Makers of small network switches and routers need sockets for screened Ethernet patch leads at the edge of a circuit board. They want a 1x4 shielded RJ45 jack: four eight-contact sockets in one row, latch side down, without lamps or transformers.

Users push a lead in until it clicks and free it by the plug's own latch. The jack is pressed into the board and must stay there through wave soldering at up to 265 °C. It then works indoors from -40 to +85 °C. A plain panel window bares its face; the panel neither holds nor earths it. Plastics must meet UL 94 V-0.

Plugs follow IEC 60603-7, and their screens IEC 60603-7-1. The board is 1.6 mm thick and already laid out, in mm from the line of the locating holes:

- Locating: two holes of 3.25, 53.34 apart.
- Signals: holes of 0.9 in four groups at 13.97 pitch. Each group has eight holes in steps of 1.27, alternating between rows 6.35 and 8.89 behind the line.
- Earth: holes of 1.6. Two are 58.8 apart, 4.57 in front; three are 13.97 apart, 10.4 behind.

| Need | Target or limit |
|---|---|
| Volume | 500,000 a year |
| Room on the board (length x depth x height) | 66 x 24 x 16 mm |
| Mass | 20 g at most |
| Hold on the board before soldering | 5 N at least |
| Soldered ends below the board | 1 to 3 mm |
| Force on each plug blade | 1 N at least |
| Life | 750 matings |
| Pull on a latched lead | 75 N |
| Current and resistance, each contact | 1.5 A, 30 milliohms at most |
| Withstand voltage between contacts, and to the screen | 1,000 V AC for one minute |

The designer's answer:

Sizes are in mm. I measure y forward from the line of the locating holes, and z from a plane 0.4 above the board.

**What the plug and the board ask**

The plug fixes the mouth, the 1.02 contact pitch and the latch shoulders. The board fixes the tails. Three loads matter: a 75 N pull on a latched lead, the springs' bending under blades that stand 5.89 to 6.15 high, and the press into the board.

**Four ports at 13.97 pitch**

1. *One housing for all four ports.* Four single jacks side by side would be simpler to mould. But 12 wide mouths leave only 1.97 between them, and two 0.8 walls with two 0.2 shield sheets already need 2.0. One housing shares each divider and has room for earth fingers.

2. *A separate wire carrier for each port.* One carrier for all 32 wires would save three pieces. Its outermost wires lie 24.5 from the middle, so a 0.3% difference in shrinkage moves them 0.07. The housing's guide slots leave only 0.055 beside a wire at their narrow end. In a single-port insert the same error is 0.01.

**Getting 1 N from a wire above the plug**

3. *One unbroken wire from blade to board.* A spring soldered to a small internal board would add a joint. The longest path from blade to tail is about 37 mm. In 0.5 phosphor bronze that is 37 x 0.000115 / 0.196 = 22 milliohms. Wire of 0.4 would give 34 and fail. At the 1.02 pitch, 0.5 wire leaves 0.52 between neighbours.

4. *The wire is folded back at the mouth.* A beam rooted at the rear with its tip towards the user could be struck end-on by the plug. Here a leg runs forward under the roof, turns through a nose of 0.6 centre radius, and slopes back at 20°. The plug slides along the slope, and the free tip stays behind it. The fold still keeps the jack 13.65 high above the board.

5. *The beam runs level before it slopes.* From y = 6.9 to about 5.6 it is level, so that the lifted wire clears the plug's body behind the blade slots. The beam is formed 4° beyond its resting place and so sits preloaded on a comb in the housing. I estimate 1.0 N under the lowest blades and 1.5 N under the highest. The stress there is about 665 MPa, against a yield of about 750.

6. *The noses need room to rise.* A hatch in the roof over each port gives it, and the shield covers the hatches. The comb's teeth are only 0.22 to 0.41 thick, so they are kept 0.7 high for the resin to fill.

**Holding the lead and the jack**

7. *Latch shoulders cored from the rear.* They stand 2.4 behind the face and cannot be formed from the front. Rear cores make them without opening the floor to the board. Each shoulder face is about 1.2 x 0.8, so 75 N on two gives 39 MPa. On one alone it gives 78 MPa, still below the resin's roughly 120.

8. *Split pegs.* The plain outer prong stands about 0.03 from the hole's wall and locates the jack. The slimmer inner prong carries a barb that overhangs the hole by 0.09. The barb's sloping back bears on the hole's lower edge. I estimate 8 N to pull the jack off, against its own weight of about 0.19 N. The housing is of PA9T-GF30, because the pegs' ends stand in the solder wave, where PBT would melt. The barbed prongs have still to be worked out in it, from the stiffness of the chosen grade and the stretch at which it breaks; the 8 N is for PBT.

9. *Inserts snap in.* Two arms, 0.8 thick and 5.7 long, bend 0.34 on the way in. The strain is 1.5 x 0.8 x 0.34 / 5.7² = 1.3%. Arms only 4 long would reach 2.5% and probably break. The hooks catch at the ends of the earth-finger grooves, so they need no openings of their own there.

**Earthing four plugs through one sheet**

10. *A folded brass shield, 0.2 thick.* Its roughly 3,100 mm² weigh about 5.3 g. A die-cast zinc shell with 0.8 walls would weigh about 17 g and take the jack past 20 g. Brass of 0.4 would pass the limit too.

11. *Earth fingers cut from the front panel.* Two in each mouth crest 11.4 apart, so a centred 11.68 plug presses each back by 0.14. The crests lie 3.7 behind the face, where a seated plug's screen is bare metal.

12. *The rear panel is folded shut last.* It hangs on five narrow bridges, which fix the fold line. Its end flaps lock over lances on the sides. It also backs the inserts when a plug is pushed in.

**Making 500,000 a year**

- **Housing:** injection moulded in PA9T-GF30 V-0, which costs more than PBT, with a front slide for the mouths and a rear slide for the chambers. Draft is 0.5°. The mouth starts at 12 x 6.95, so that it is still 11.85 x 6.8 at the plug stops. The gate lies in a flute 0.6 deep, so its scar must be clipped to 0.5 or less.
- **Inserts, two million:** PBT-GF30 V-0, in a two-plate mould that opens along the tails. The wire well is open at the top. Proud lands are left for heat staking.
- **Contacts, sixteen million in eight shapes:** spring-temper phosphor bronze wire, bent on a forming machine, then plated with nickel and a gold flash. Held by their tails, the wires are then dipped nose first, past the place where the blades touch, for 1.27 µm of hard gold. Tight bends have an inside radius of 0.35.
- **Shield:** C260 brass from a progressive die, nickel plated. The rear panel and two clips leave the die open.
- **Bought parts:** none; only wire, strip and resin.

**Closing it up**

1. Lay eight wires into each insert from above, with their tails through the funnelled holes.
2. Press the lands down over the wires with a hot bar.
3. Push each insert into the housing from the rear, wires through the comb, until both arms snap.
4. Slide the shield on from the front with its rear panel open.
5. Press the sides home and bend the two clips under the housing.
6. Fold the rear panel down until both flaps lock.
7. Gauge the mouths, then test continuity and withstand voltage.

**Check against the brief**

| Need | Verdict |
|---|---|
| Volume | To be tested; the processes suit it, but their output is unproved |
| Room | Met: 59.3 x 21.15 x 13.65, ribs included, in 66 x 24 x 16 |
| Mass | To be weighed; estimate 19 g |
| Hold before soldering | To be tested; estimate 8 N for prongs of PBT, still to be worked out in PA9T |
| Ends below the board | Met: signal tails 1.7, earth pins 2.2 and 2.5, within 1 to 3 |
| Board's holes | Met for tails and earth pins: on the given centres, with 0.2 to spare a side. The pegs are a weak spot below |
| Plug fit and click | To be tried with plugs at both size limits; 11.85 x 6.8 is left at the stops |
| Blade force | Missed at the worst place: 1.0 N nominal under the lowest blades, less 0.1 N for each 0.05 of moulding error. The contacts need a stronger wire, such as beryllium copper hardened after bending, because phosphor bronze has only 750 - 665 = 85 MPa left, and 0.1 N more preload takes 0.1 x 665 / 1.5 = 44, as does an error of 0.05 the other way under the highest blades; the new preload has to be worked out, with the shift of the bends in hardening and the wire's relaxation at +85 °C, and the wire costs more |
| 750 matings | To be tested; the blades rub on 1.27 µm of hard gold, because a gold flash alone would probably wear through sooner |
| 75 N pull | To be tested; shoulders as worked above, pegs estimated at 44 MPa |
| 1.5 A, 30 milliohms | To be tested; the wire takes 22 and leaves 8 for the blade joint. It loses 1.5² x 0.022 = 0.05 W, and its middle should run roughly 20 K above its ends |
| 1,000 V | To be tested; 0.52 between parallel wires |
| V-0 | Not shown yet; each resin grade must be listed as V-0 at the thickness used, down to the housing's 0.78 floor under the keyways and the comb's 0.22 teeth |
| -40 to +85 °C and wave soldering | To be tested; the pegs' ends stand 1.7 below the board, where the solder wave reaches them at up to 265 °C, and the housing's PA9T melts near 300 °C. The inserts' PBT melts near 225 °C; they stand 0.6 above the board, but the tails bring heat up to them; if they soften, they need PA9T too |

**Weak spots still open**

- A high-bladed plug levered up to the roof takes the wires to about 850 MPa and may leave a slight set. Their tips then rise 0.8, above the comb's teeth, and only the plug's slots guide them. The stronger wire must bear this too, and the teeth must stand higher than that rise, yet still fill with resin.
- The lifted wire may clear the plug's body by as little as 0.05. Its level stretch has to be worked out again with the new preload.
- The widest plugs stress the earth fingers to about 345 MPa, against 360 for half-hard brass. A plug forced against a divider can leave a set of about 0.015. The fingers need more length, or a harder temper that still takes the folds.
- The barbed prongs come near breaking if the board's holes are off by 0.05 in both size and pitch. That is worked out for PBT; in PA9T they may break sooner. The buyer has to give the holes' tolerances, and the prongs' necks must be shaped to survive them.
- The wires do not cross, so nothing offsets crosstalk, and I claim no data category. Ethernet needs one: the buyer has to name the speed, then crosstalk must be measured, and the wires crossed if it is too high.

**Open points**

The model that follows still has the bronze wire, and its barbed prongs are still those worked out for PBT. Besides the weak spots above, four things hold up its release:

- *Wire:* until the lowest blades get their 1 N.
- *Gold:* until it lasts 750 matings.
- *Housing resin:* until the prongs are worked out in PA9T, and the pegs go into the board and come through the solder wave whole.
- *V-0:* until both resin grades are shown to be listed at the thicknesses used.

design.py (build123d, millimetres) builds the pieces and their assembly, and ends with product, the parts list, where each made piece names the folder of its shop programs. Its other words: bodies: what moves as one, the first standing still; joins: how the copies of a body hold; order: each copy with the way it comes from, and how far; show: about six seconds of the product at work; stands: false if it is held, hung or bolted down; mounted: what a wall, door or bench holds; set: formed after fitting; part_of: the larger machine; limbs: a latch, tab or flap that bends as part of its piece; yearly: how many are made in a year; spec: the ratings, loads, sizes and flows of such a product.

FILE: design.py
"""1x4 shielded right-angle RJ45 board jack, latch down.

x runs along the row of ports and the mouths face +y. In every piece y = 0 is the line
of the pegs and z = 0 lies 0.4 above the host board.
"""
from math import cos, radians, sin, tan

from build123d import *


# Outline
LENGTH, DEPTH, HEIGHT = 59, 21, 13.25
FACE = DEPTH / 2
PORT_PITCH = 13.97
PORTS = [(i - 1.5) * PORT_PITCH for i in range(4)]
DIVIDERS = [-PORT_PITCH, 0, PORT_PITCH]
SEAT_Z = -0.4  # top of the host board
DRAFT = 0.5
PLAY, FIT = 0.02, 0.1  # where the shield is closed onto the housing; a side between mouldings

# Plug face: RJ45 (8P8C) jack to IEC 60603-7, sized at the mouth; draft leaves 11.85 x 6.8 and a latch slot of 6.3 at the stops
MOUTH_W, MOUTH_H, MOUTH_Z = 12, 6.95, 7
MOUTH_TOP, MOUTH_FLOOR = MOUTH_Z + MOUTH_H / 2, MOUTH_Z - MOUTH_H / 2
LATCH_W, LATCH_Z = 6.45, 2
KEY_W, KEY_Z = 4.06, 1
CATCH_Y = FACE - 2.4
STOP_Y, STOP_Z = CATCH_Y - 6.1, 5
BEAM_PITCH = 1.02
WAYS, FILLED = range(10), range(1, 9)  # a port has ten nose grooves and ten pockets; ways 1 to 8 take wires

# Footprint
TAIL_STEP, ROWS_Y, TAIL_Z = 1.27, (-8.89, -6.35), -3.7
PEG_X, PEG_D, PEG_Z, PEG_CHAMFER = 26.67, 3, -3.7, 0.35
PEG_HOLE, PEG_SHIFT = 3.25, 0.1  # the hole in a host board of 1.6, and how far the shank stands outward in it
BARB, BARB_W, BARB_Z, BARB_TIP = 0.09, 1.4, -2.4, 0.95  # BARB: how far it overhangs the hole
BARB_RAMP, BARB_ANGLE = 0.6, 11  # its back presses on the hole's lower edge and keeps the jack seated
NECK_X, FLARE = 1.3, 0.35  # a flat behind the barb softens its prong, and runs out in a flared root
SLIT_W, SLIT_R = 1.2, 0.4
PIN_W, PIN_R, REAR_PIN_Z, SIDE_PIN_Y, SIDE_PIN_Z = 1.2, 0.55, -4.5, 4.57, -4.2

# Shield
SHEET, BEND_R, BEND_K = 0.2, 0.25, 0.43
SETBACK = SHEET + BEND_R
FLAT_X, FLAT_Y, FLAT_Z = LENGTH / 2 - SETBACK, FACE - SETBACK, HEIGHT - SETBACK  # where the bends begin
RELIEF, SEAM, CORNER_R = 0.3, 0.15, 0.1
WINDOW_W, WINDOW_H = 12.7, 7.5
WINDOW_LATCH_W, WINDOW_LATCH_Z, WINDOW_KEY_W = 7.4, 1.6, 5.1
# An earth finger's crest bears on the side of the plug's screen (IEC 60603-7-1), behind its bare plastic front
FINGER_W, FINGER_X, FINGER_L, FINGER_ANGLE = 2, 6.6, 3.3, 82.2
FINGER_TIP_L, FINGER_TIP_ANGLE = 0.5, 25
LIP_X, LIP_L, LIP_Z = 28.6, 2.3, -0.15
SLOT_L, SLOT_DROP = 12.4, 0.25  # the drop lets the fold settle on the housing's edge
REAR_Z, EAR_X, EAR_Z = 1, 27.8, 0.45
FLAP_L, FLAP_Y, REAR_FLAP_L = 2.3, 2.75, 2.6
SEAM_Z = FLAT_Z - FLAP_L - SEAM
SIDE_TOP, SIDE_Z, HEEL_Y = 12.95, 0.2, -5.7
CLIP_Y, CLIP_Z, CLIP_L = (-1.5, 3), SEAT_Z + SETBACK, 0.7
STEP_Y, STEP_L, STEP_ANGLE = -6.6, 0.42, 25
STEP_RUN = (2 * BEND_R + SHEET) * sin(radians(STEP_ANGLE)) + STEP_L * cos(radians(STEP_ANGLE))
TONGUE_L = 2.7
LOCK_Y, LOCK_Z, LOCK_W, LOCK_H = -8.6, 2.6, 1.2, 1.4
LANCE_L, LANCE_W, LANCE_RISE, LOCK_PLAY = 0.8, 0.9, 18, 0.04
LANCE_Y = LOCK_Y + LOCK_W / 2 - LOCK_PLAY - LANCE_L / 2  # its tip stands at the window's front edge
LANCE_AT = Location((-LOCK_Z, STEP_Y - STEP_RUN - LANCE_Y), 180)  # on the tongue
RIB_W, RIB_H, RIB_END, REAR_RIB_L, SIDE_RIB_L = 0.6, 0.15, 0.35, 6.2, 4.8
RIBS = [*[("rear", Location((x, FLAT_Z - REAR_PIN_Z - RIB_END - REAR_RIB_L / 2), 90), REAR_RIB_L) for x in DIVIDERS[1:]],
        ("side", Location((-SIDE_PIN_Z - RIB_END - SIDE_RIB_L / 2, FLAT_Y - SIDE_PIN_Y)), SIDE_RIB_L)]

# Housing
SKIN = SHEET + PLAY
FRONT, REAR, UNDER, TOP = FACE - SKIN, SKIN - FACE, SKIN, HEIGHT - SKIN
END = LENGTH / 2 - SHEET - FIT
EDGE, LEAD_IN = 0.2, 0.12
RAIL_X, RAIL_NECK, RAIL_FRONT, PAD_X = 27.65, 0.6, 6.5, 27.3
SPINE_W, SPINE_Y, SPINE_Z = 0.7, -5.3, -0.25
WALL_Y = -2
WALL = 0.9
RAMP_Y, RAMP_L, RAMP_H = 7.6, 1.2, 0.3
GROOVE_W, GROOVE_H = 13.05, 2.6  # the fingers' roots wrap the grooves' edges and centre the shield within 0.03
GROOVE_Y = 0.9
GUIDE_Y, GUIDE_L = 7.95, 0.7
COMB_SLOT, COMB_TAPER = 0.8, 6  # slots and nose grooves narrow from the rear, to lead the wires in
COMB_H = 0.7  # low teeth that the resin fills
HATCH_W, HATCH_Y = 8.2, 1  # opening in the roof; its rear edge stops the wires' legs
BAY_W, BAY_Y = 13.15, -5.7
BAY_Z = 1.65
CHAMBER_W, CHAMBER_FLOOR, CHAMBER_TOP = 11.9, 1.1, 12.15
RECESS_W = 10.2
CORE_X, CORE_W, CORE_Z = 3.8, 4, (1.12, 2.6)
FLUTE_X, FLUTE_Y, FLUTE_W = END - 0.6, sum(CLIP_Y) / 2, 2.2

# Insert
FOOT_W, FOOT_Z = BAY_W - 2 * FIT, BAY_Z - 2 * FIT
POCKET_W, POCKET_L, POCKET_H = 1, 0.8, 0.4
TOWER_W, TOWER_Y = CHAMBER_W - FIT, -4.7
TOWER_Z = (CHAMBER_FLOOR, CHAMBER_TOP)  # it wedges between floor and roof, and the roof backs the stake
WELL_W, WELL_Y = 9.7, (-9.3, -5.7)
SHELF_W, SHELF_Y = 9.2, -3.5
ARM_X, ARM_T, ARM_Z, ARM_H = TOWER_W / 2 - FIT, 0.8, 6.7, 1.6
HOOK, HOOK_L, HOOK_LAND, OVERTRAVEL = 0.43, 0.9, 0.15, 0.1
SHUT_OFF = 3  # degrees by which the tower's front leans under the arms, where the mould's parting steps up
WAIST_Z = ARM_Z - ARM_H / 2
WAIST_Y = TOWER_Y - (WAIST_Z - CHAMBER_FLOOR) * tan(radians(DRAFT))
TOE_Y = WAIST_Y - (WAIST_Z - CHAMBER_FLOOR) * tan(radians(SHUT_OFF))
WIRE_SLOT, TAIL_HOLE, FUNNEL_D, FUNNEL_H = 0.52, 0.62, 1.25, 0.5
LAND_Z = 12.48  # top of the lands between the grooves before they are staked

# Contacts: spring-temper wire, 1 N under the lowest blades (5.89) and 1.5 N under the highest (6.15)
WIRE = 0.5
WIRE_R, NOSE_Y = 0.6, 6.9
LEG_Z, KNEE_Z = 11.65, 3
BEAM_Z = LEG_Z - 2 * WIRE_R
BOW_Y, BOW_R = 5.3, 1.5
BEAM_ANGLE, TIP_Y = 20, -3  # mated, it stays within the 13 to 24 degrees of FCC part 68 F
PRELOAD = 4  # degrees by which a free beam would stand beyond the end of its comb slot
TIP_Z = BEAM_Z - (BOW_Y - TIP_Y) * tan(radians(BEAM_ANGLE))
COMB_Z = TIP_Z + (WALL_Y - WALL - TIP_Y) * tan(radians(BEAM_ANGLE)) - WIRE / 2 / cos(radians(BEAM_ANGLE))
BEAM_LIFT = 7
FINGER_SWING = 4.7  # degrees with the plug against the cavity's wall
SEATED = 0.55  # the share of both that a centred plug of nominal size takes


def beam_x(way):
    return (4.5 - way) * BEAM_PITCH


def tail_xy(way):
    return (4.5 - way) * TAIL_STEP, ROWS_Y[way % 2]


def across(y):
    """Sketch plane in x and z; its normal points to the rear."""
    return Plane.XZ.offset(-y)


def band(width, low, high, x=0, mode=Mode.ADD):
    """A rectangle about x, between two heights of its sketch."""
    with Locations((x, (low + high) / 2)):
        Rectangle(width, high - low, mode=mode)


def patch(left, right, low, high, mode=Mode.ADD):
    band(right - left, low, high, (left + right) / 2, mode)


def plug_cavity():
    """The room of one port that opens to the front."""
    with BuildPart() as room:
        for step in ((MOUTH_W, MOUTH_FLOOR, MOUTH_TOP), (LATCH_W, LATCH_Z, MOUTH_Z), (KEY_W, KEY_Z, MOUTH_Z)):
            with BuildSketch(across(FRONT)):
                band(*step)
            extrude(amount=FRONT - WALL_Y, taper=DRAFT)
            with BuildSketch(across(FRONT - LEAD_IN)):
                band(*step)
            extrude(amount=-LEAD_IN, taper=-45)
        with BuildSketch(across(STOP_Y)):  # plug stops
            patch(LATCH_W / 2, MOUTH_W, LATCH_Z, STOP_Z)
            mirror(about=Plane.YZ)
        extrude(amount=STOP_Y - WALL_Y, taper=-DRAFT, mode=Mode.SUBTRACT)
        with BuildSketch(Plane.YZ):  # the keyway's floor ramps up behind the catch
            Polygon((RAMP_Y, KEY_Z), (RAMP_Y - RAMP_L, KEY_Z + RAMP_H), (WALL_Y, KEY_Z + 2 * RAMP_H), (WALL_Y, KEY_Z), align=None)
        extrude(amount=KEY_W, both=True, mode=Mode.SUBTRACT)
        with BuildSketch(across(FRONT)):  # grooves for the earth fingers; the insert's hooks catch at their ends
            band(GROOVE_W, MOUTH_Z - GROOVE_H / 2, MOUTH_Z + GROOVE_H / 2)
        extrude(amount=FRONT - GROOVE_Y, taper=DRAFT)
    return room.part


def insert_chamber():
    """The room of one port that opens to the rear and takes its insert."""
    back = WALL_Y - WALL
    with BuildPart() as room:
        with BuildSketch(across(back)):
            band(CHAMBER_W, CHAMBER_FLOOR, CHAMBER_TOP)
        extrude(amount=back - REAR, taper=-DRAFT)
        with BuildSketch(across(REAR)):  # bay for the insert's foot, whose edges run under the dividers
            band(BAY_W, SEAT_Z, BAY_Z)
        extrude(amount=REAR - BAY_Y, taper=DRAFT)
        with BuildSketch(across(back)):  # cores in the floor; their ends are the latch shoulders
            band(CORE_W, *CORE_Z, CORE_X)
            mirror(about=Plane.YZ)
        extrude(amount=back - CATCH_Y, taper=DRAFT)
        with BuildSketch(across(back)):  # recess in the roof, in which the wires' legs flex
            band(RECESS_W, COMB_Z + COMB_H, CHAMBER_TOP)
        extrude(amount=back - GUIDE_Y + GUIDE_L, taper=DRAFT)
        with BuildSketch(across(GUIDE_Y - GUIDE_L)):  # grooves that guide their noses
            for way in WAYS:
                band(COMB_SLOT, MOUTH_TOP - EDGE, CHAMBER_TOP - FIT, beam_x(way))
        extrude(amount=-GUIDE_L, taper=COMB_TAPER)
        with BuildSketch(across(back)):  # comb, on which the beams rest
            for way in FILLED:
                band(COMB_SLOT, COMB_Z, MOUTH_TOP, beam_x(way))
        extrude(amount=-WALL, taper=COMB_TAPER)
        with BuildSketch(across(back)):  # windows through which the latch arms pass, bent
            patch(ARM_X - ARM_T - HOOK - FIT, CHAMBER_W / 2, ARM_Z - ARM_H / 2 - 2 * FIT, COMB_Z + 2 * COMB_H)
            mirror(about=Plane.YZ)
        extrude(amount=-WALL)
    return room.part


def peg():
    """The split peg at +x. Its plain outer prong lies close to the hole's wall; its inner one bends and carries the barb."""
    crest, back = PEG_HOLE / 2 + BARB, BARB_Z + BARB_RAMP
    with BuildPart() as barb:
        with BuildSketch(Plane.XZ):
            Polygon((-BARB, back), (BARB_RAMP * tan(radians(BARB_ANGLE)) - crest, back), (-crest, BARB_Z), (-crest, PEG_Z), (-BARB, PEG_Z), align=None)
        revolve(axis=Axis((-BARB, 0, 0), (0, 0, 1)))  # round, like the hole
        Box(PEG_D, BARB_W, HEIGHT, align=(Align.MAX, Align.CENTER, Align.CENTER), mode=Mode.INTERSECT)
    with BuildPart() as part:
        with BuildSketch(Plane.XY.offset(UNDER)):
            with Locations((PEG_SHIFT, 0)):
                Circle(PEG_D / 2)
        extrude(amount=PEG_Z - UNDER, taper=DRAFT)
        chamfer(part.edges().sort_by(Axis.Z)[0], PEG_CHAMFER)
        with Locations((PEG_SHIFT, 0, UNDER - FLARE)):
            Cone(PEG_D / 2 - PLAY, PEG_D / 2 + FLARE, FLARE, align=(Align.CENTER, Align.CENTER, Align.MIN))
        with BuildSketch(Plane.XZ) as neck:
            patch(-PEG_D, -NECK_X, PEG_Z, UNDER)
            fillet(neck.vertices().group_by(Axis.Y)[-1], SLIT_R)
        extrude(amount=PEG_D, both=True, mode=Mode.SUBTRACT)
        add(barb.part)
        with BuildSketch(Plane.XZ):  # its lead-in runs across the prong
            Polygon((-crest - PLAY, BARB_Z), (-crest - PLAY, PEG_Z), (-BARB_TIP, PEG_Z), align=None)
        extrude(amount=PEG_D, both=True, mode=Mode.SUBTRACT)
        with BuildSketch(Plane.XZ) as slit:
            with Locations((0, UNDER)):
                Trapezoid(SLIT_W, UNDER - PEG_Z, 90 - DRAFT, align=(Align.CENTER, Align.MAX))
            fillet(slit.vertices().group_by(Axis.Y)[-1], SLIT_R)
        extrude(amount=PEG_D, both=True, mode=Mode.SUBTRACT)
    return part.part


def make_housing():
    underside = Plane.XY.offset(UNDER)
    with BuildPart() as housing:
        with BuildSketch(across(FRONT)):
            with Locations((0, (UNDER + TOP) / 2)):
                Trapezoid(2 * END, TOP - UNDER, 90 - DRAFT)
        extrude(amount=FRONT - REAR)
        chamfer(housing.faces().sort_by(Axis.Z)[-1].edges() + housing.faces().sort_by(Axis.Y)[-1].edges(), EDGE)
        with BuildSketch(underside):  # rebates for the shield's tongues
            patch(FLAT_X - PLAY, LENGTH / 2, -FACE, STEP_Y + RELIEF)
            mirror(about=Plane.YZ)
        extrude(amount=HEIGHT, taper=-DRAFT, mode=Mode.SUBTRACT)
        with BuildSketch(underside):  # stand-off rails
            patch(RAIL_X, FLAT_X - PLAY, REAR, CLIP_Y[0] - RELIEF)
            patch(RAIL_X, RAIL_X + RAIL_NECK, REAR, RAIL_FRONT)
            mirror(about=Plane.YZ)
        extrude(amount=SEAT_Z - UNDER)
        with BuildSketch(underside):  # pads over which the shield's clips close
            patch(PAD_X, FLAT_X - PLAY, CLIP_Y[0] - RELIEF, CLIP_Y[1])
            mirror(about=Plane.YZ)
        extrude(amount=SEAT_Z + SHEET - UNDER)
        with BuildSketch(underside):  # ribs between the ports
            for x in DIVIDERS:
                band(SPINE_W, REAR, SPINE_Y, x)
        extrude(amount=SPINE_Z - UNDER)
        with PolarLocations(PEG_X, 2):
            add(peg())
        with BuildSketch(underside):  # flute behind one clip, which keeps the gate's scar off the shield
            patch(FLUTE_X, LENGTH / 2, FLUTE_Y - FLUTE_W / 2, FLUTE_Y + FLUTE_W / 2)
        extrude(amount=HEIGHT, both=True, taper=-DRAFT, mode=Mode.SUBTRACT)
        with Locations(*[(x, 0) for x in PORTS]):
            add(plug_cavity(), mode=Mode.SUBTRACT)
            add(insert_chamber(), mode=Mode.SUBTRACT)
        with BuildSketch(Plane.XY.offset(TOP)):  # hatches under the shield, into which the wires' noses rise
            for x in PORTS:
                band(HATCH_W, HATCH_Y, GUIDE_Y, x)
        extrude(amount=CHAMBER_TOP - 2 * FIT - TOP, mode=Mode.SUBTRACT)
    return housing.part


def make_insert(staked=True):
    """As moulded, its grooves are open; a hot bar then presses their lands down over the wires."""
    base, top = TOWER_Z
    root, catch = (TOWER_Y + WELL_Y[1]) / 2, GROOVE_Y + OVERTRAVEL
    with BuildPart() as insert:
        with BuildSketch(Plane.XY.offset(UNDER)):  # foot
            band(FOOT_W, REAR, BAY_Y)
        extrude(amount=FOOT_Z - UNDER)
        with BuildSketch(Plane.XY.offset(base)):  # tower
            band(TOWER_W, REAR, TOWER_Y)
        extrude(amount=top - base, taper=DRAFT)
        with BuildSketch(Plane.YZ):  # its front leans back under the arms
            Polygon((TOE_Y, base), (SHELF_Y, base), (WAIST_Y, WAIST_Z), align=None)
        extrude(amount=TOWER_W, both=True, mode=Mode.SUBTRACT)
        for end in (base, top if staked else LAND_Z):  # shelf, drafted both ways from the arms' underside
            with BuildSketch(Plane.XY.offset(WAIST_Z)):
                band(SHELF_W, ROWS_Y[1], SHELF_Y)
            extrude(amount=end - WAIST_Z, taper=DRAFT)
        with BuildSketch(Plane.XY.offset(FOOT_Z)):  # well in which the wires fan out
            band(WELL_W, *WELL_Y)
        extrude(amount=HEIGHT, taper=-DRAFT, mode=Mode.SUBTRACT)
        with BuildSketch(Plane.XY.offset(ARM_Z)):  # latch arms
            Polygon((ARM_X - ARM_T, root), (ARM_X, root), (ARM_X, catch), (ARM_X + HOOK, catch), (ARM_X + HOOK, catch + HOOK_LAND),
                    (ARM_X, catch + HOOK_L), (ARM_X - ARM_T, catch + HOOK_L), align=None)
            mirror(about=Plane.YZ)
        extrude(amount=ARM_H / 2, both=True)
        with BuildSketch(across(SHELF_Y)):  # grooves for the wires
            with Locations(*[(beam_x(way), LEG_Z - WIRE / 2) for way in FILLED]):
                if staked:
                    Circle(WIRE / 2, align=(Align.CENTER, Align.MIN))
                else:
                    SlotOverall(HEIGHT, WIRE_SLOT, rotation=90, align=(Align.MIN, Align.CENTER))
        extrude(amount=SHELF_Y - ROWS_Y[1], mode=Mode.SUBTRACT)
        with BuildSketch(Plane.XY.offset(UNDER)):  # tail holes
            with Locations(*[tail_xy(way) for way in FILLED]):
                Circle(TAIL_HOLE / 2)
        extrude(amount=FOOT_Z - UNDER, mode=Mode.SUBTRACT)
        with BuildPart(mode=Mode.SUBTRACT):  # funnels in the well's floor
            with Locations(*[(*tail_xy(way), FOOT_Z - FUNNEL_H / 2) for way in FILLED]):
                Cone(TAIL_HOLE / 2, FUNNEL_D / 2, FUNNEL_H)
            with BuildSketch():
                band(WELL_W, *WELL_Y)
            extrude(amount=FOOT_Z, mode=Mode.INTERSECT)
        with BuildSketch(Plane.XY.offset(UNDER)):  # pockets at all ten ways
            with Locations(*[tail_xy(way) for way in WAYS]):
                Rectangle(POCKET_W, POCKET_L)
        extrude(amount=POCKET_H, mode=Mode.SUBTRACT)
    return insert.part


def contact_path(way):
    """Centre line of a wire: bowed beam, nose, leg along the roof, slanting drop and tail."""
    x, (tail_x, tail_y) = beam_x(way), tail_xy(way)
    root, leg = (x, NOSE_Y, BEAM_Z), (x, NOSE_Y, LEG_Z)
    with BuildLine() as path:
        FilletPolyline((x, TIP_Y, TIP_Z), (x, BOW_Y, BEAM_Z), root, radius=BOW_R)
        TangentArc(root, leg, tangent=(0, 1, 0))
        FilletPolyline(leg, (x, tail_y, LEG_Z), (tail_x, tail_y, KNEE_Z), (tail_x, tail_y, TAIL_Z), radius=WIRE_R)
    return Wire(path.edges())


def make_contact(way):
    path = contact_path(way)
    with BuildPart() as contact:
        with BuildSketch(Plane(path @ 0, z_dir=path % 0)):
            Circle(WIRE / 2)
        sweep(path=path)
    return contact.part


def strip(low, high, length):
    """A plain panel between two places on its bend line."""
    with BuildSketch() as panel:
        patch(low, high, 0, length)
    return panel.sketch


def front_panel():
    """Half of the front, in x and z."""
    with BuildSketch() as window:
        band(WINDOW_W, MOUTH_Z - WINDOW_H / 2, MOUTH_Z + WINDOW_H / 2)
        band(WINDOW_LATCH_W, WINDOW_LATCH_Z, MOUTH_Z)
        band(WINDOW_KEY_W, LIP_Z, MOUTH_Z)
        band(2 * FINGER_X, MOUTH_Z - FINGER_W / 2 - RELIEF, MOUTH_Z + FINGER_W / 2 + RELIEF)
        fillet(window.vertices(), CORNER_R)
    with BuildSketch() as panel:
        patch(0, FLAT_X, LIP_Z + SETBACK, FLAT_Z)
        with Locations(*[(x, 0) for x in PORTS[2:]]):
            add(window.sketch, mode=Mode.SUBTRACT)
    return panel.sketch


def rear_panel():
    """Half of the rear with its earth pins, in x and the drop from its fold."""
    with BuildSketch() as panel:
        patch(0, FLAT_X, 0, FLAT_Z - REAR_Z)
        patch(EAR_X, FLAT_X, 0, FLAT_Z - EAR_Z)
        with Locations(*[(x, FLAT_Z - REAR_PIN_Z) for x in DIVIDERS[1:]]):
            RectangleRounded(PIN_W, HEIGHT, PIN_R, align=(Align.CENTER, Align.MAX))
        for x in PORTS[2:]:
            band(SLOT_L, 0, SLOT_DROP, x, Mode.SUBTRACT)
        split(bisect_by=Plane.YZ)
    return panel.sketch

def side_panel():
    """A side with its earth pin, drawn in y and z, then laid with its front edge on the bend line."""
    with BuildSketch() as panel:
        Polygon((FLAT_Y, SIDE_Z), (FLAT_Y, SIDE_TOP), (FLAP_Y + SIDE_TOP - SEAM_Z - FLAP_L + SEAM, SIDE_TOP),
                (FLAP_Y - FLAP_L + SEAM, SEAM_Z), (STEP_Y, SEAM_Z), (STEP_Y, EAR_Z), (HEEL_Y, EAR_Z), (HEEL_Y, SEAT_Z),
                (CLIP_Y[0], SEAT_Z), (CLIP_Y[0], CLIP_Z), (CLIP_Y[1], CLIP_Z), (CLIP_Y[1], SIDE_Z), align=None)
        with Locations((SIDE_PIN_Y, SIDE_PIN_Z)):
            RectangleRounded(PIN_W, MOUTH_Z, PIN_R, align=(Align.CENTER, Align.MIN))
        for y in (CLIP_Y[0] - RELIEF / 2, CLIP_Y[1] + RELIEF / 2):
            band(RELIEF, SEAT_Z, CLIP_Z + RELIEF, y, Mode.SUBTRACT)
    return Pos(0, FLAT_Y) * mirror(panel.sketch, Plane((0, 0, 0), z_dir=(1, 1, 0)))


def top_flap():
    """In y and the drop from its fold."""
    with BuildSketch() as panel:
        Polygon((SEAM - FLAT_Y, 0), (FLAP_Y, 0), (FLAP_Y - FLAP_L, FLAP_L), (SEAM - FLAT_Y + FLAP_L, FLAP_L), align=None)
    return panel.sketch


def rear_flap():
    """With the window of the lock, in z and the reach from its fold."""
    with BuildSketch() as panel:
        Polygon((EAR_Z, 0), (FLAT_Z - SEAM, 0), (FLAT_Z - SEAM - REAR_FLAP_L, REAR_FLAP_L), (EAR_Z, REAR_FLAP_L), align=None)
        with Locations((LOCK_Z, FLAT_Y + LOCK_Y)):
            Rectangle(LOCK_H, LOCK_W, mode=Mode.SUBTRACT)
    return panel.sketch

def bridges(cut, end):
    """The stretches of a long bend that remain between its cut-outs at the ports."""
    xs = [0, *[x + side * cut / 2 for x in PORTS[2:] for side in (-1, 1)], end]
    return list(zip(xs[::2], xs[1::2]))


def flanges(closed=True):
    """Half of the shield as edge flanges: name, parent, edge (x, y, turn), stretches that are bent, angle, panel.

    A panel's x runs along its bend, y away from it and z inward. Until the shield is fitted,
    its rear and its clips are open and its sides are splayed to clear the housing.
    """
    shut, splayed = (90, 90) if closed else (0, 89)
    tongue, finger = (-SEAM_Z, -EAR_Z), (-FINGER_W / 2, FINGER_W / 2)
    table = [
        ("top", "front", (0, FLAT_Z, 0), [(0, FLAT_X)], 90, strip(0, FLAT_X, 2 * FLAT_Y)),
        ("lip", "front", (0, LIP_Z + SETBACK, 180), [(-b, -a) for a, b in bridges(WINDOW_KEY_W, LIP_X)], 90, strip(-LIP_X, 0, LIP_L)),
        ("side", "front", (FLAT_X, 0, -90), [(-FLAT_Z, -SETBACK)], splayed, side_panel()),
        ("step", "side", (0, FLAT_Y - STEP_Y, 0), [tongue], STEP_ANGLE, strip(*tongue, STEP_L)),
        ("tongue", "step", (0, STEP_L, 0), [tongue], -STEP_ANGLE, strip(*tongue, TONGUE_L)),
        ("clip", "side", (-CLIP_Z, FLAT_Y, -90), [CLIP_Y], shut, strip(*CLIP_Y, CLIP_L)),
        ("top flap", "top", (FLAT_X, FLAT_Y, -90), [(SEAM - FLAT_Y, FLAP_Y)], 90, top_flap()),
        ("rear", "top", (0, 2 * FLAT_Y, 0), bridges(SLOT_L, FLAT_X), shut, rear_panel()),
        ("rear flap", "rear", (FLAT_X, FLAT_Z, -90), [(EAR_Z, FLAT_Z - SEAM)], 90, rear_flap()),
    ]
    for k, (x, side) in enumerate((x, side) for x in PORTS[2:] for side in (-1, 1)):
        table += [(f"finger {k}", "front", (x + side * FINGER_X, MOUTH_Z, side * 90), [finger], FINGER_ANGLE, strip(*finger, FINGER_L)),
                  (f"tip {k}", f"finger {k}", (0, FINGER_L, 0), [finger], FINGER_TIP_ANGLE, strip(*finger, FINGER_TIP_L))]
    return table


def allowance(angle):
    return radians(abs(angle)) * (BEND_R + BEND_K * SHEET)


def sheet(place, panel):
    with BuildPart() as plate:
        extrude(panel, SHEET, dir=(0, 0, 1))
    return place * plate.part


def bend(edge, stretches, angle):
    """The metal of a bend, and the plane in which the sheet goes on. A square bend that is still open lies flat."""
    if angle == 0:
        return [sheet(edge, strip(a, b, allowance(90))) for a, b in stretches], edge * Pos(0, allowance(90))
    pivot = Pos(0, 0, SETBACK if angle > 0 else -BEND_R)
    with BuildPart() as arc:
        with BuildSketch(Plane.XZ):
            for a, b in stretches:
                patch(a, b, 0, SHEET)
        revolve(axis=Axis(pivot.position, (angle, 0, 0)), revolution_arc=abs(angle))
    return [edge * arc.part], edge * pivot * Rot(angle, 0, 0) * pivot.inverse()


def make_shield(closed=True):
    place = {"front": across(FACE).location}
    metal = [sheet(place["front"], front_panel())]
    for name, parent, (x, y, turn), stretches, angle, panel in flanges(closed):
        arcs, place[name] = bend(place[parent] * Location((x, y), turn), stretches, angle)
        metal += [*arcs, sheet(place[name], panel)]
    with BuildPart() as shield:
        add(metal)
        with BuildSketch(place["tongue"] * LANCE_AT):  # lance that locks the rear flap
            Rectangle(LANCE_W, LANCE_L)
        extrude(amount=SHEET, mode=Mode.SUBTRACT)
        with Locations(place["tongue"] * LANCE_AT * Pos(0, -LANCE_L / 2, SHEET / 2) * Rot(-LANCE_RISE, 0, 0)):
            Box(LANCE_W, LANCE_L, SHEET, align=(Align.CENTER, Align.MIN, Align.CENTER))
        for name, at, length in RIBS:  # ribs that stiffen the pins
            for depth, mode in ((0, Mode.ADD), (SHEET, Mode.SUBTRACT)):
                with BuildSketch(place[name] * at * Pos(0, 0, depth)):
                    SlotOverall(length, RIB_W)
                extrude(amount=-RIB_H, taper=45, mode=mode)
        split(bisect_by=Plane.YZ)
        mirror(about=Plane.YZ)
    return shield.part


LIFT = -REAR_PIN_Z

if __name__ == "__main__":
    ports = [Location((x, 0, LIFT)) for x in PORTS]
    insert = make_insert()
    contact = {way: make_contact(way) for way in FILLED}
    assembly = Compound(children=[
        Location((0, 0, LIFT)) * make_housing(),  # Housing-1
        Location((0, 0, LIFT)) * make_shield(),  # Shield-1
        *[port * insert for port in ports],  # Insert
        *[port * contact[1] for port in ports],  # Contact 1
        *[port * contact[2] for port in ports],  # Contact 2
        *[port * contact[3] for port in ports],  # Contact 3
        *[port * contact[4] for port in ports],  # Contact 4
        *[port * contact[5] for port in ports],  # Contact 5
        *[port * contact[6] for port in ports],  # Contact 6
        *[port * contact[7] for port in ports],  # Contact 7
        *[port * contact[8] for port in ports],  # Contact 8
    ])


def springs(port):
    """What a plug bends in one port: eight beams and two earth fingers."""
    x = PORTS[port - 1]
    beams = [{"name": f"beam {port}{way}", "of": f"Contact {way}-{port}", "axis": [-1, 0, 0], "range": [0, BEAM_LIFT],
              "box": [[beam_x(way) - WIRE, TIP_Y - WIRE, STOP_Z], [beam_x(way) + WIRE, NOSE_Y, BEAM_Z + WIRE]],
              "at": [x + beam_x(way), NOSE_Y, BEAM_Z + LIFT]} for way in FILLED]
    fingers = [{"name": f"finger {port}{hand}", "of": "Shield-1", "axis": [0, 0, side], "range": [0, FINGER_SWING],
                "box": [[x + min(0, side * FINGER_X), STOP_Y, MOUTH_Z - GROOVE_H / 2], [x + max(0, side * FINGER_X), FLAT_Y - SHEET, MOUTH_Z + GROOVE_H / 2]],
                "at": [x + side * WINDOW_W / 2, FLAT_Y, MOUTH_Z + LIFT]} for hand, side in (("a", -1), ("b", 1))]
    return beams + fingers


NUMBERS = range(1, len(PORTS) + 1)
product = {
    "name": "1x4 shielded RJ45 board jack",
    "yearly": 500000,
    "pieces": {
        "Housing": {"folder": "housing", "material": "PA9T-GF30 V0", "finish": "black plastic"},
        "Insert": {"folder": "insert", "material": "PBT-GF30 V0", "finish": "black plastic", "set": True},
        "Shield": {"folder": "shield", "material": "brass C260", "finish": "nickel", "set": True},
        **{f"Contact {way}": {"folder": f"contact_{way}", "material": "phosphor bronze", "finish": "nickel"}  # under a pale gold flash, with 1.27 microns of hard gold on noses and beams
           for way in FILLED},
    },
    "bodies": {"jack": ["Housing-1"]},
    "joins": [*[[f"Insert-{port}", "Housing-1", "snap"] for port in NUMBERS],  # the shield is folded shut round the housing
              *[[f"Insert-{port}", f"Contact {way}-{port}", "stake"] for port in NUMBERS for way in FILLED]],
    "limbs": [limb for port in NUMBERS for limb in springs(port)],
    "order": [{"put": ["Housing-1"]},
              *[step for port in NUMBERS for step in (
                  {"group": f"port {port}", "steps": [  # staked once its wires lie in the grooves
                      {"put": [f"Insert-{port}"]},
                      {"put": [f"Contact {way}-{port}" for way in FILLED], "from": [0, 0, 1], "travel": 18}]},
                  {"put": [f"@port {port}"], "from": [0, -1, 0], "travel": 20})],
              {"put": ["Shield-1"], "from": [0, 1, 0], "travel": 40}],
    "show": [*[{"move": {limb["name"]: SEATED * limb["range"][1] for limb in springs(port)}, "seconds": 1.2} for port in NUMBERS],
             {"move": {limb["name"]: 0 for port in NUMBERS for limb in springs(port)}, "seconds": 1.2}],
    "stands": False,
    "mounted": ["Housing-1", "Shield-1"],  # by pegs and earth pins; the host board holds the soldered tails too
    "part_of": "circuit board of a network switch",
    "spec": {
        "size": [LENGTH + 2 * RIB_H, DEPTH + RIB_H, HEIGHT + LIFT],
        "mates": [["Housing-1", "RJ45 jack"]],
        "amps": {f"Contact {way}-1": 1.5 for way in FILLED},
        # a pull on the lead, all on one latch shoulder
        "loads": [{"on": "Housing-1", "newtons": 75, "way": [0, 1, 0], "at": [PORTS[1] + (KEY_W + LATCH_W) / 4, CATCH_Y, (KEY_Z + LATCH_Z) / 2 + LIFT]}],
    },
}
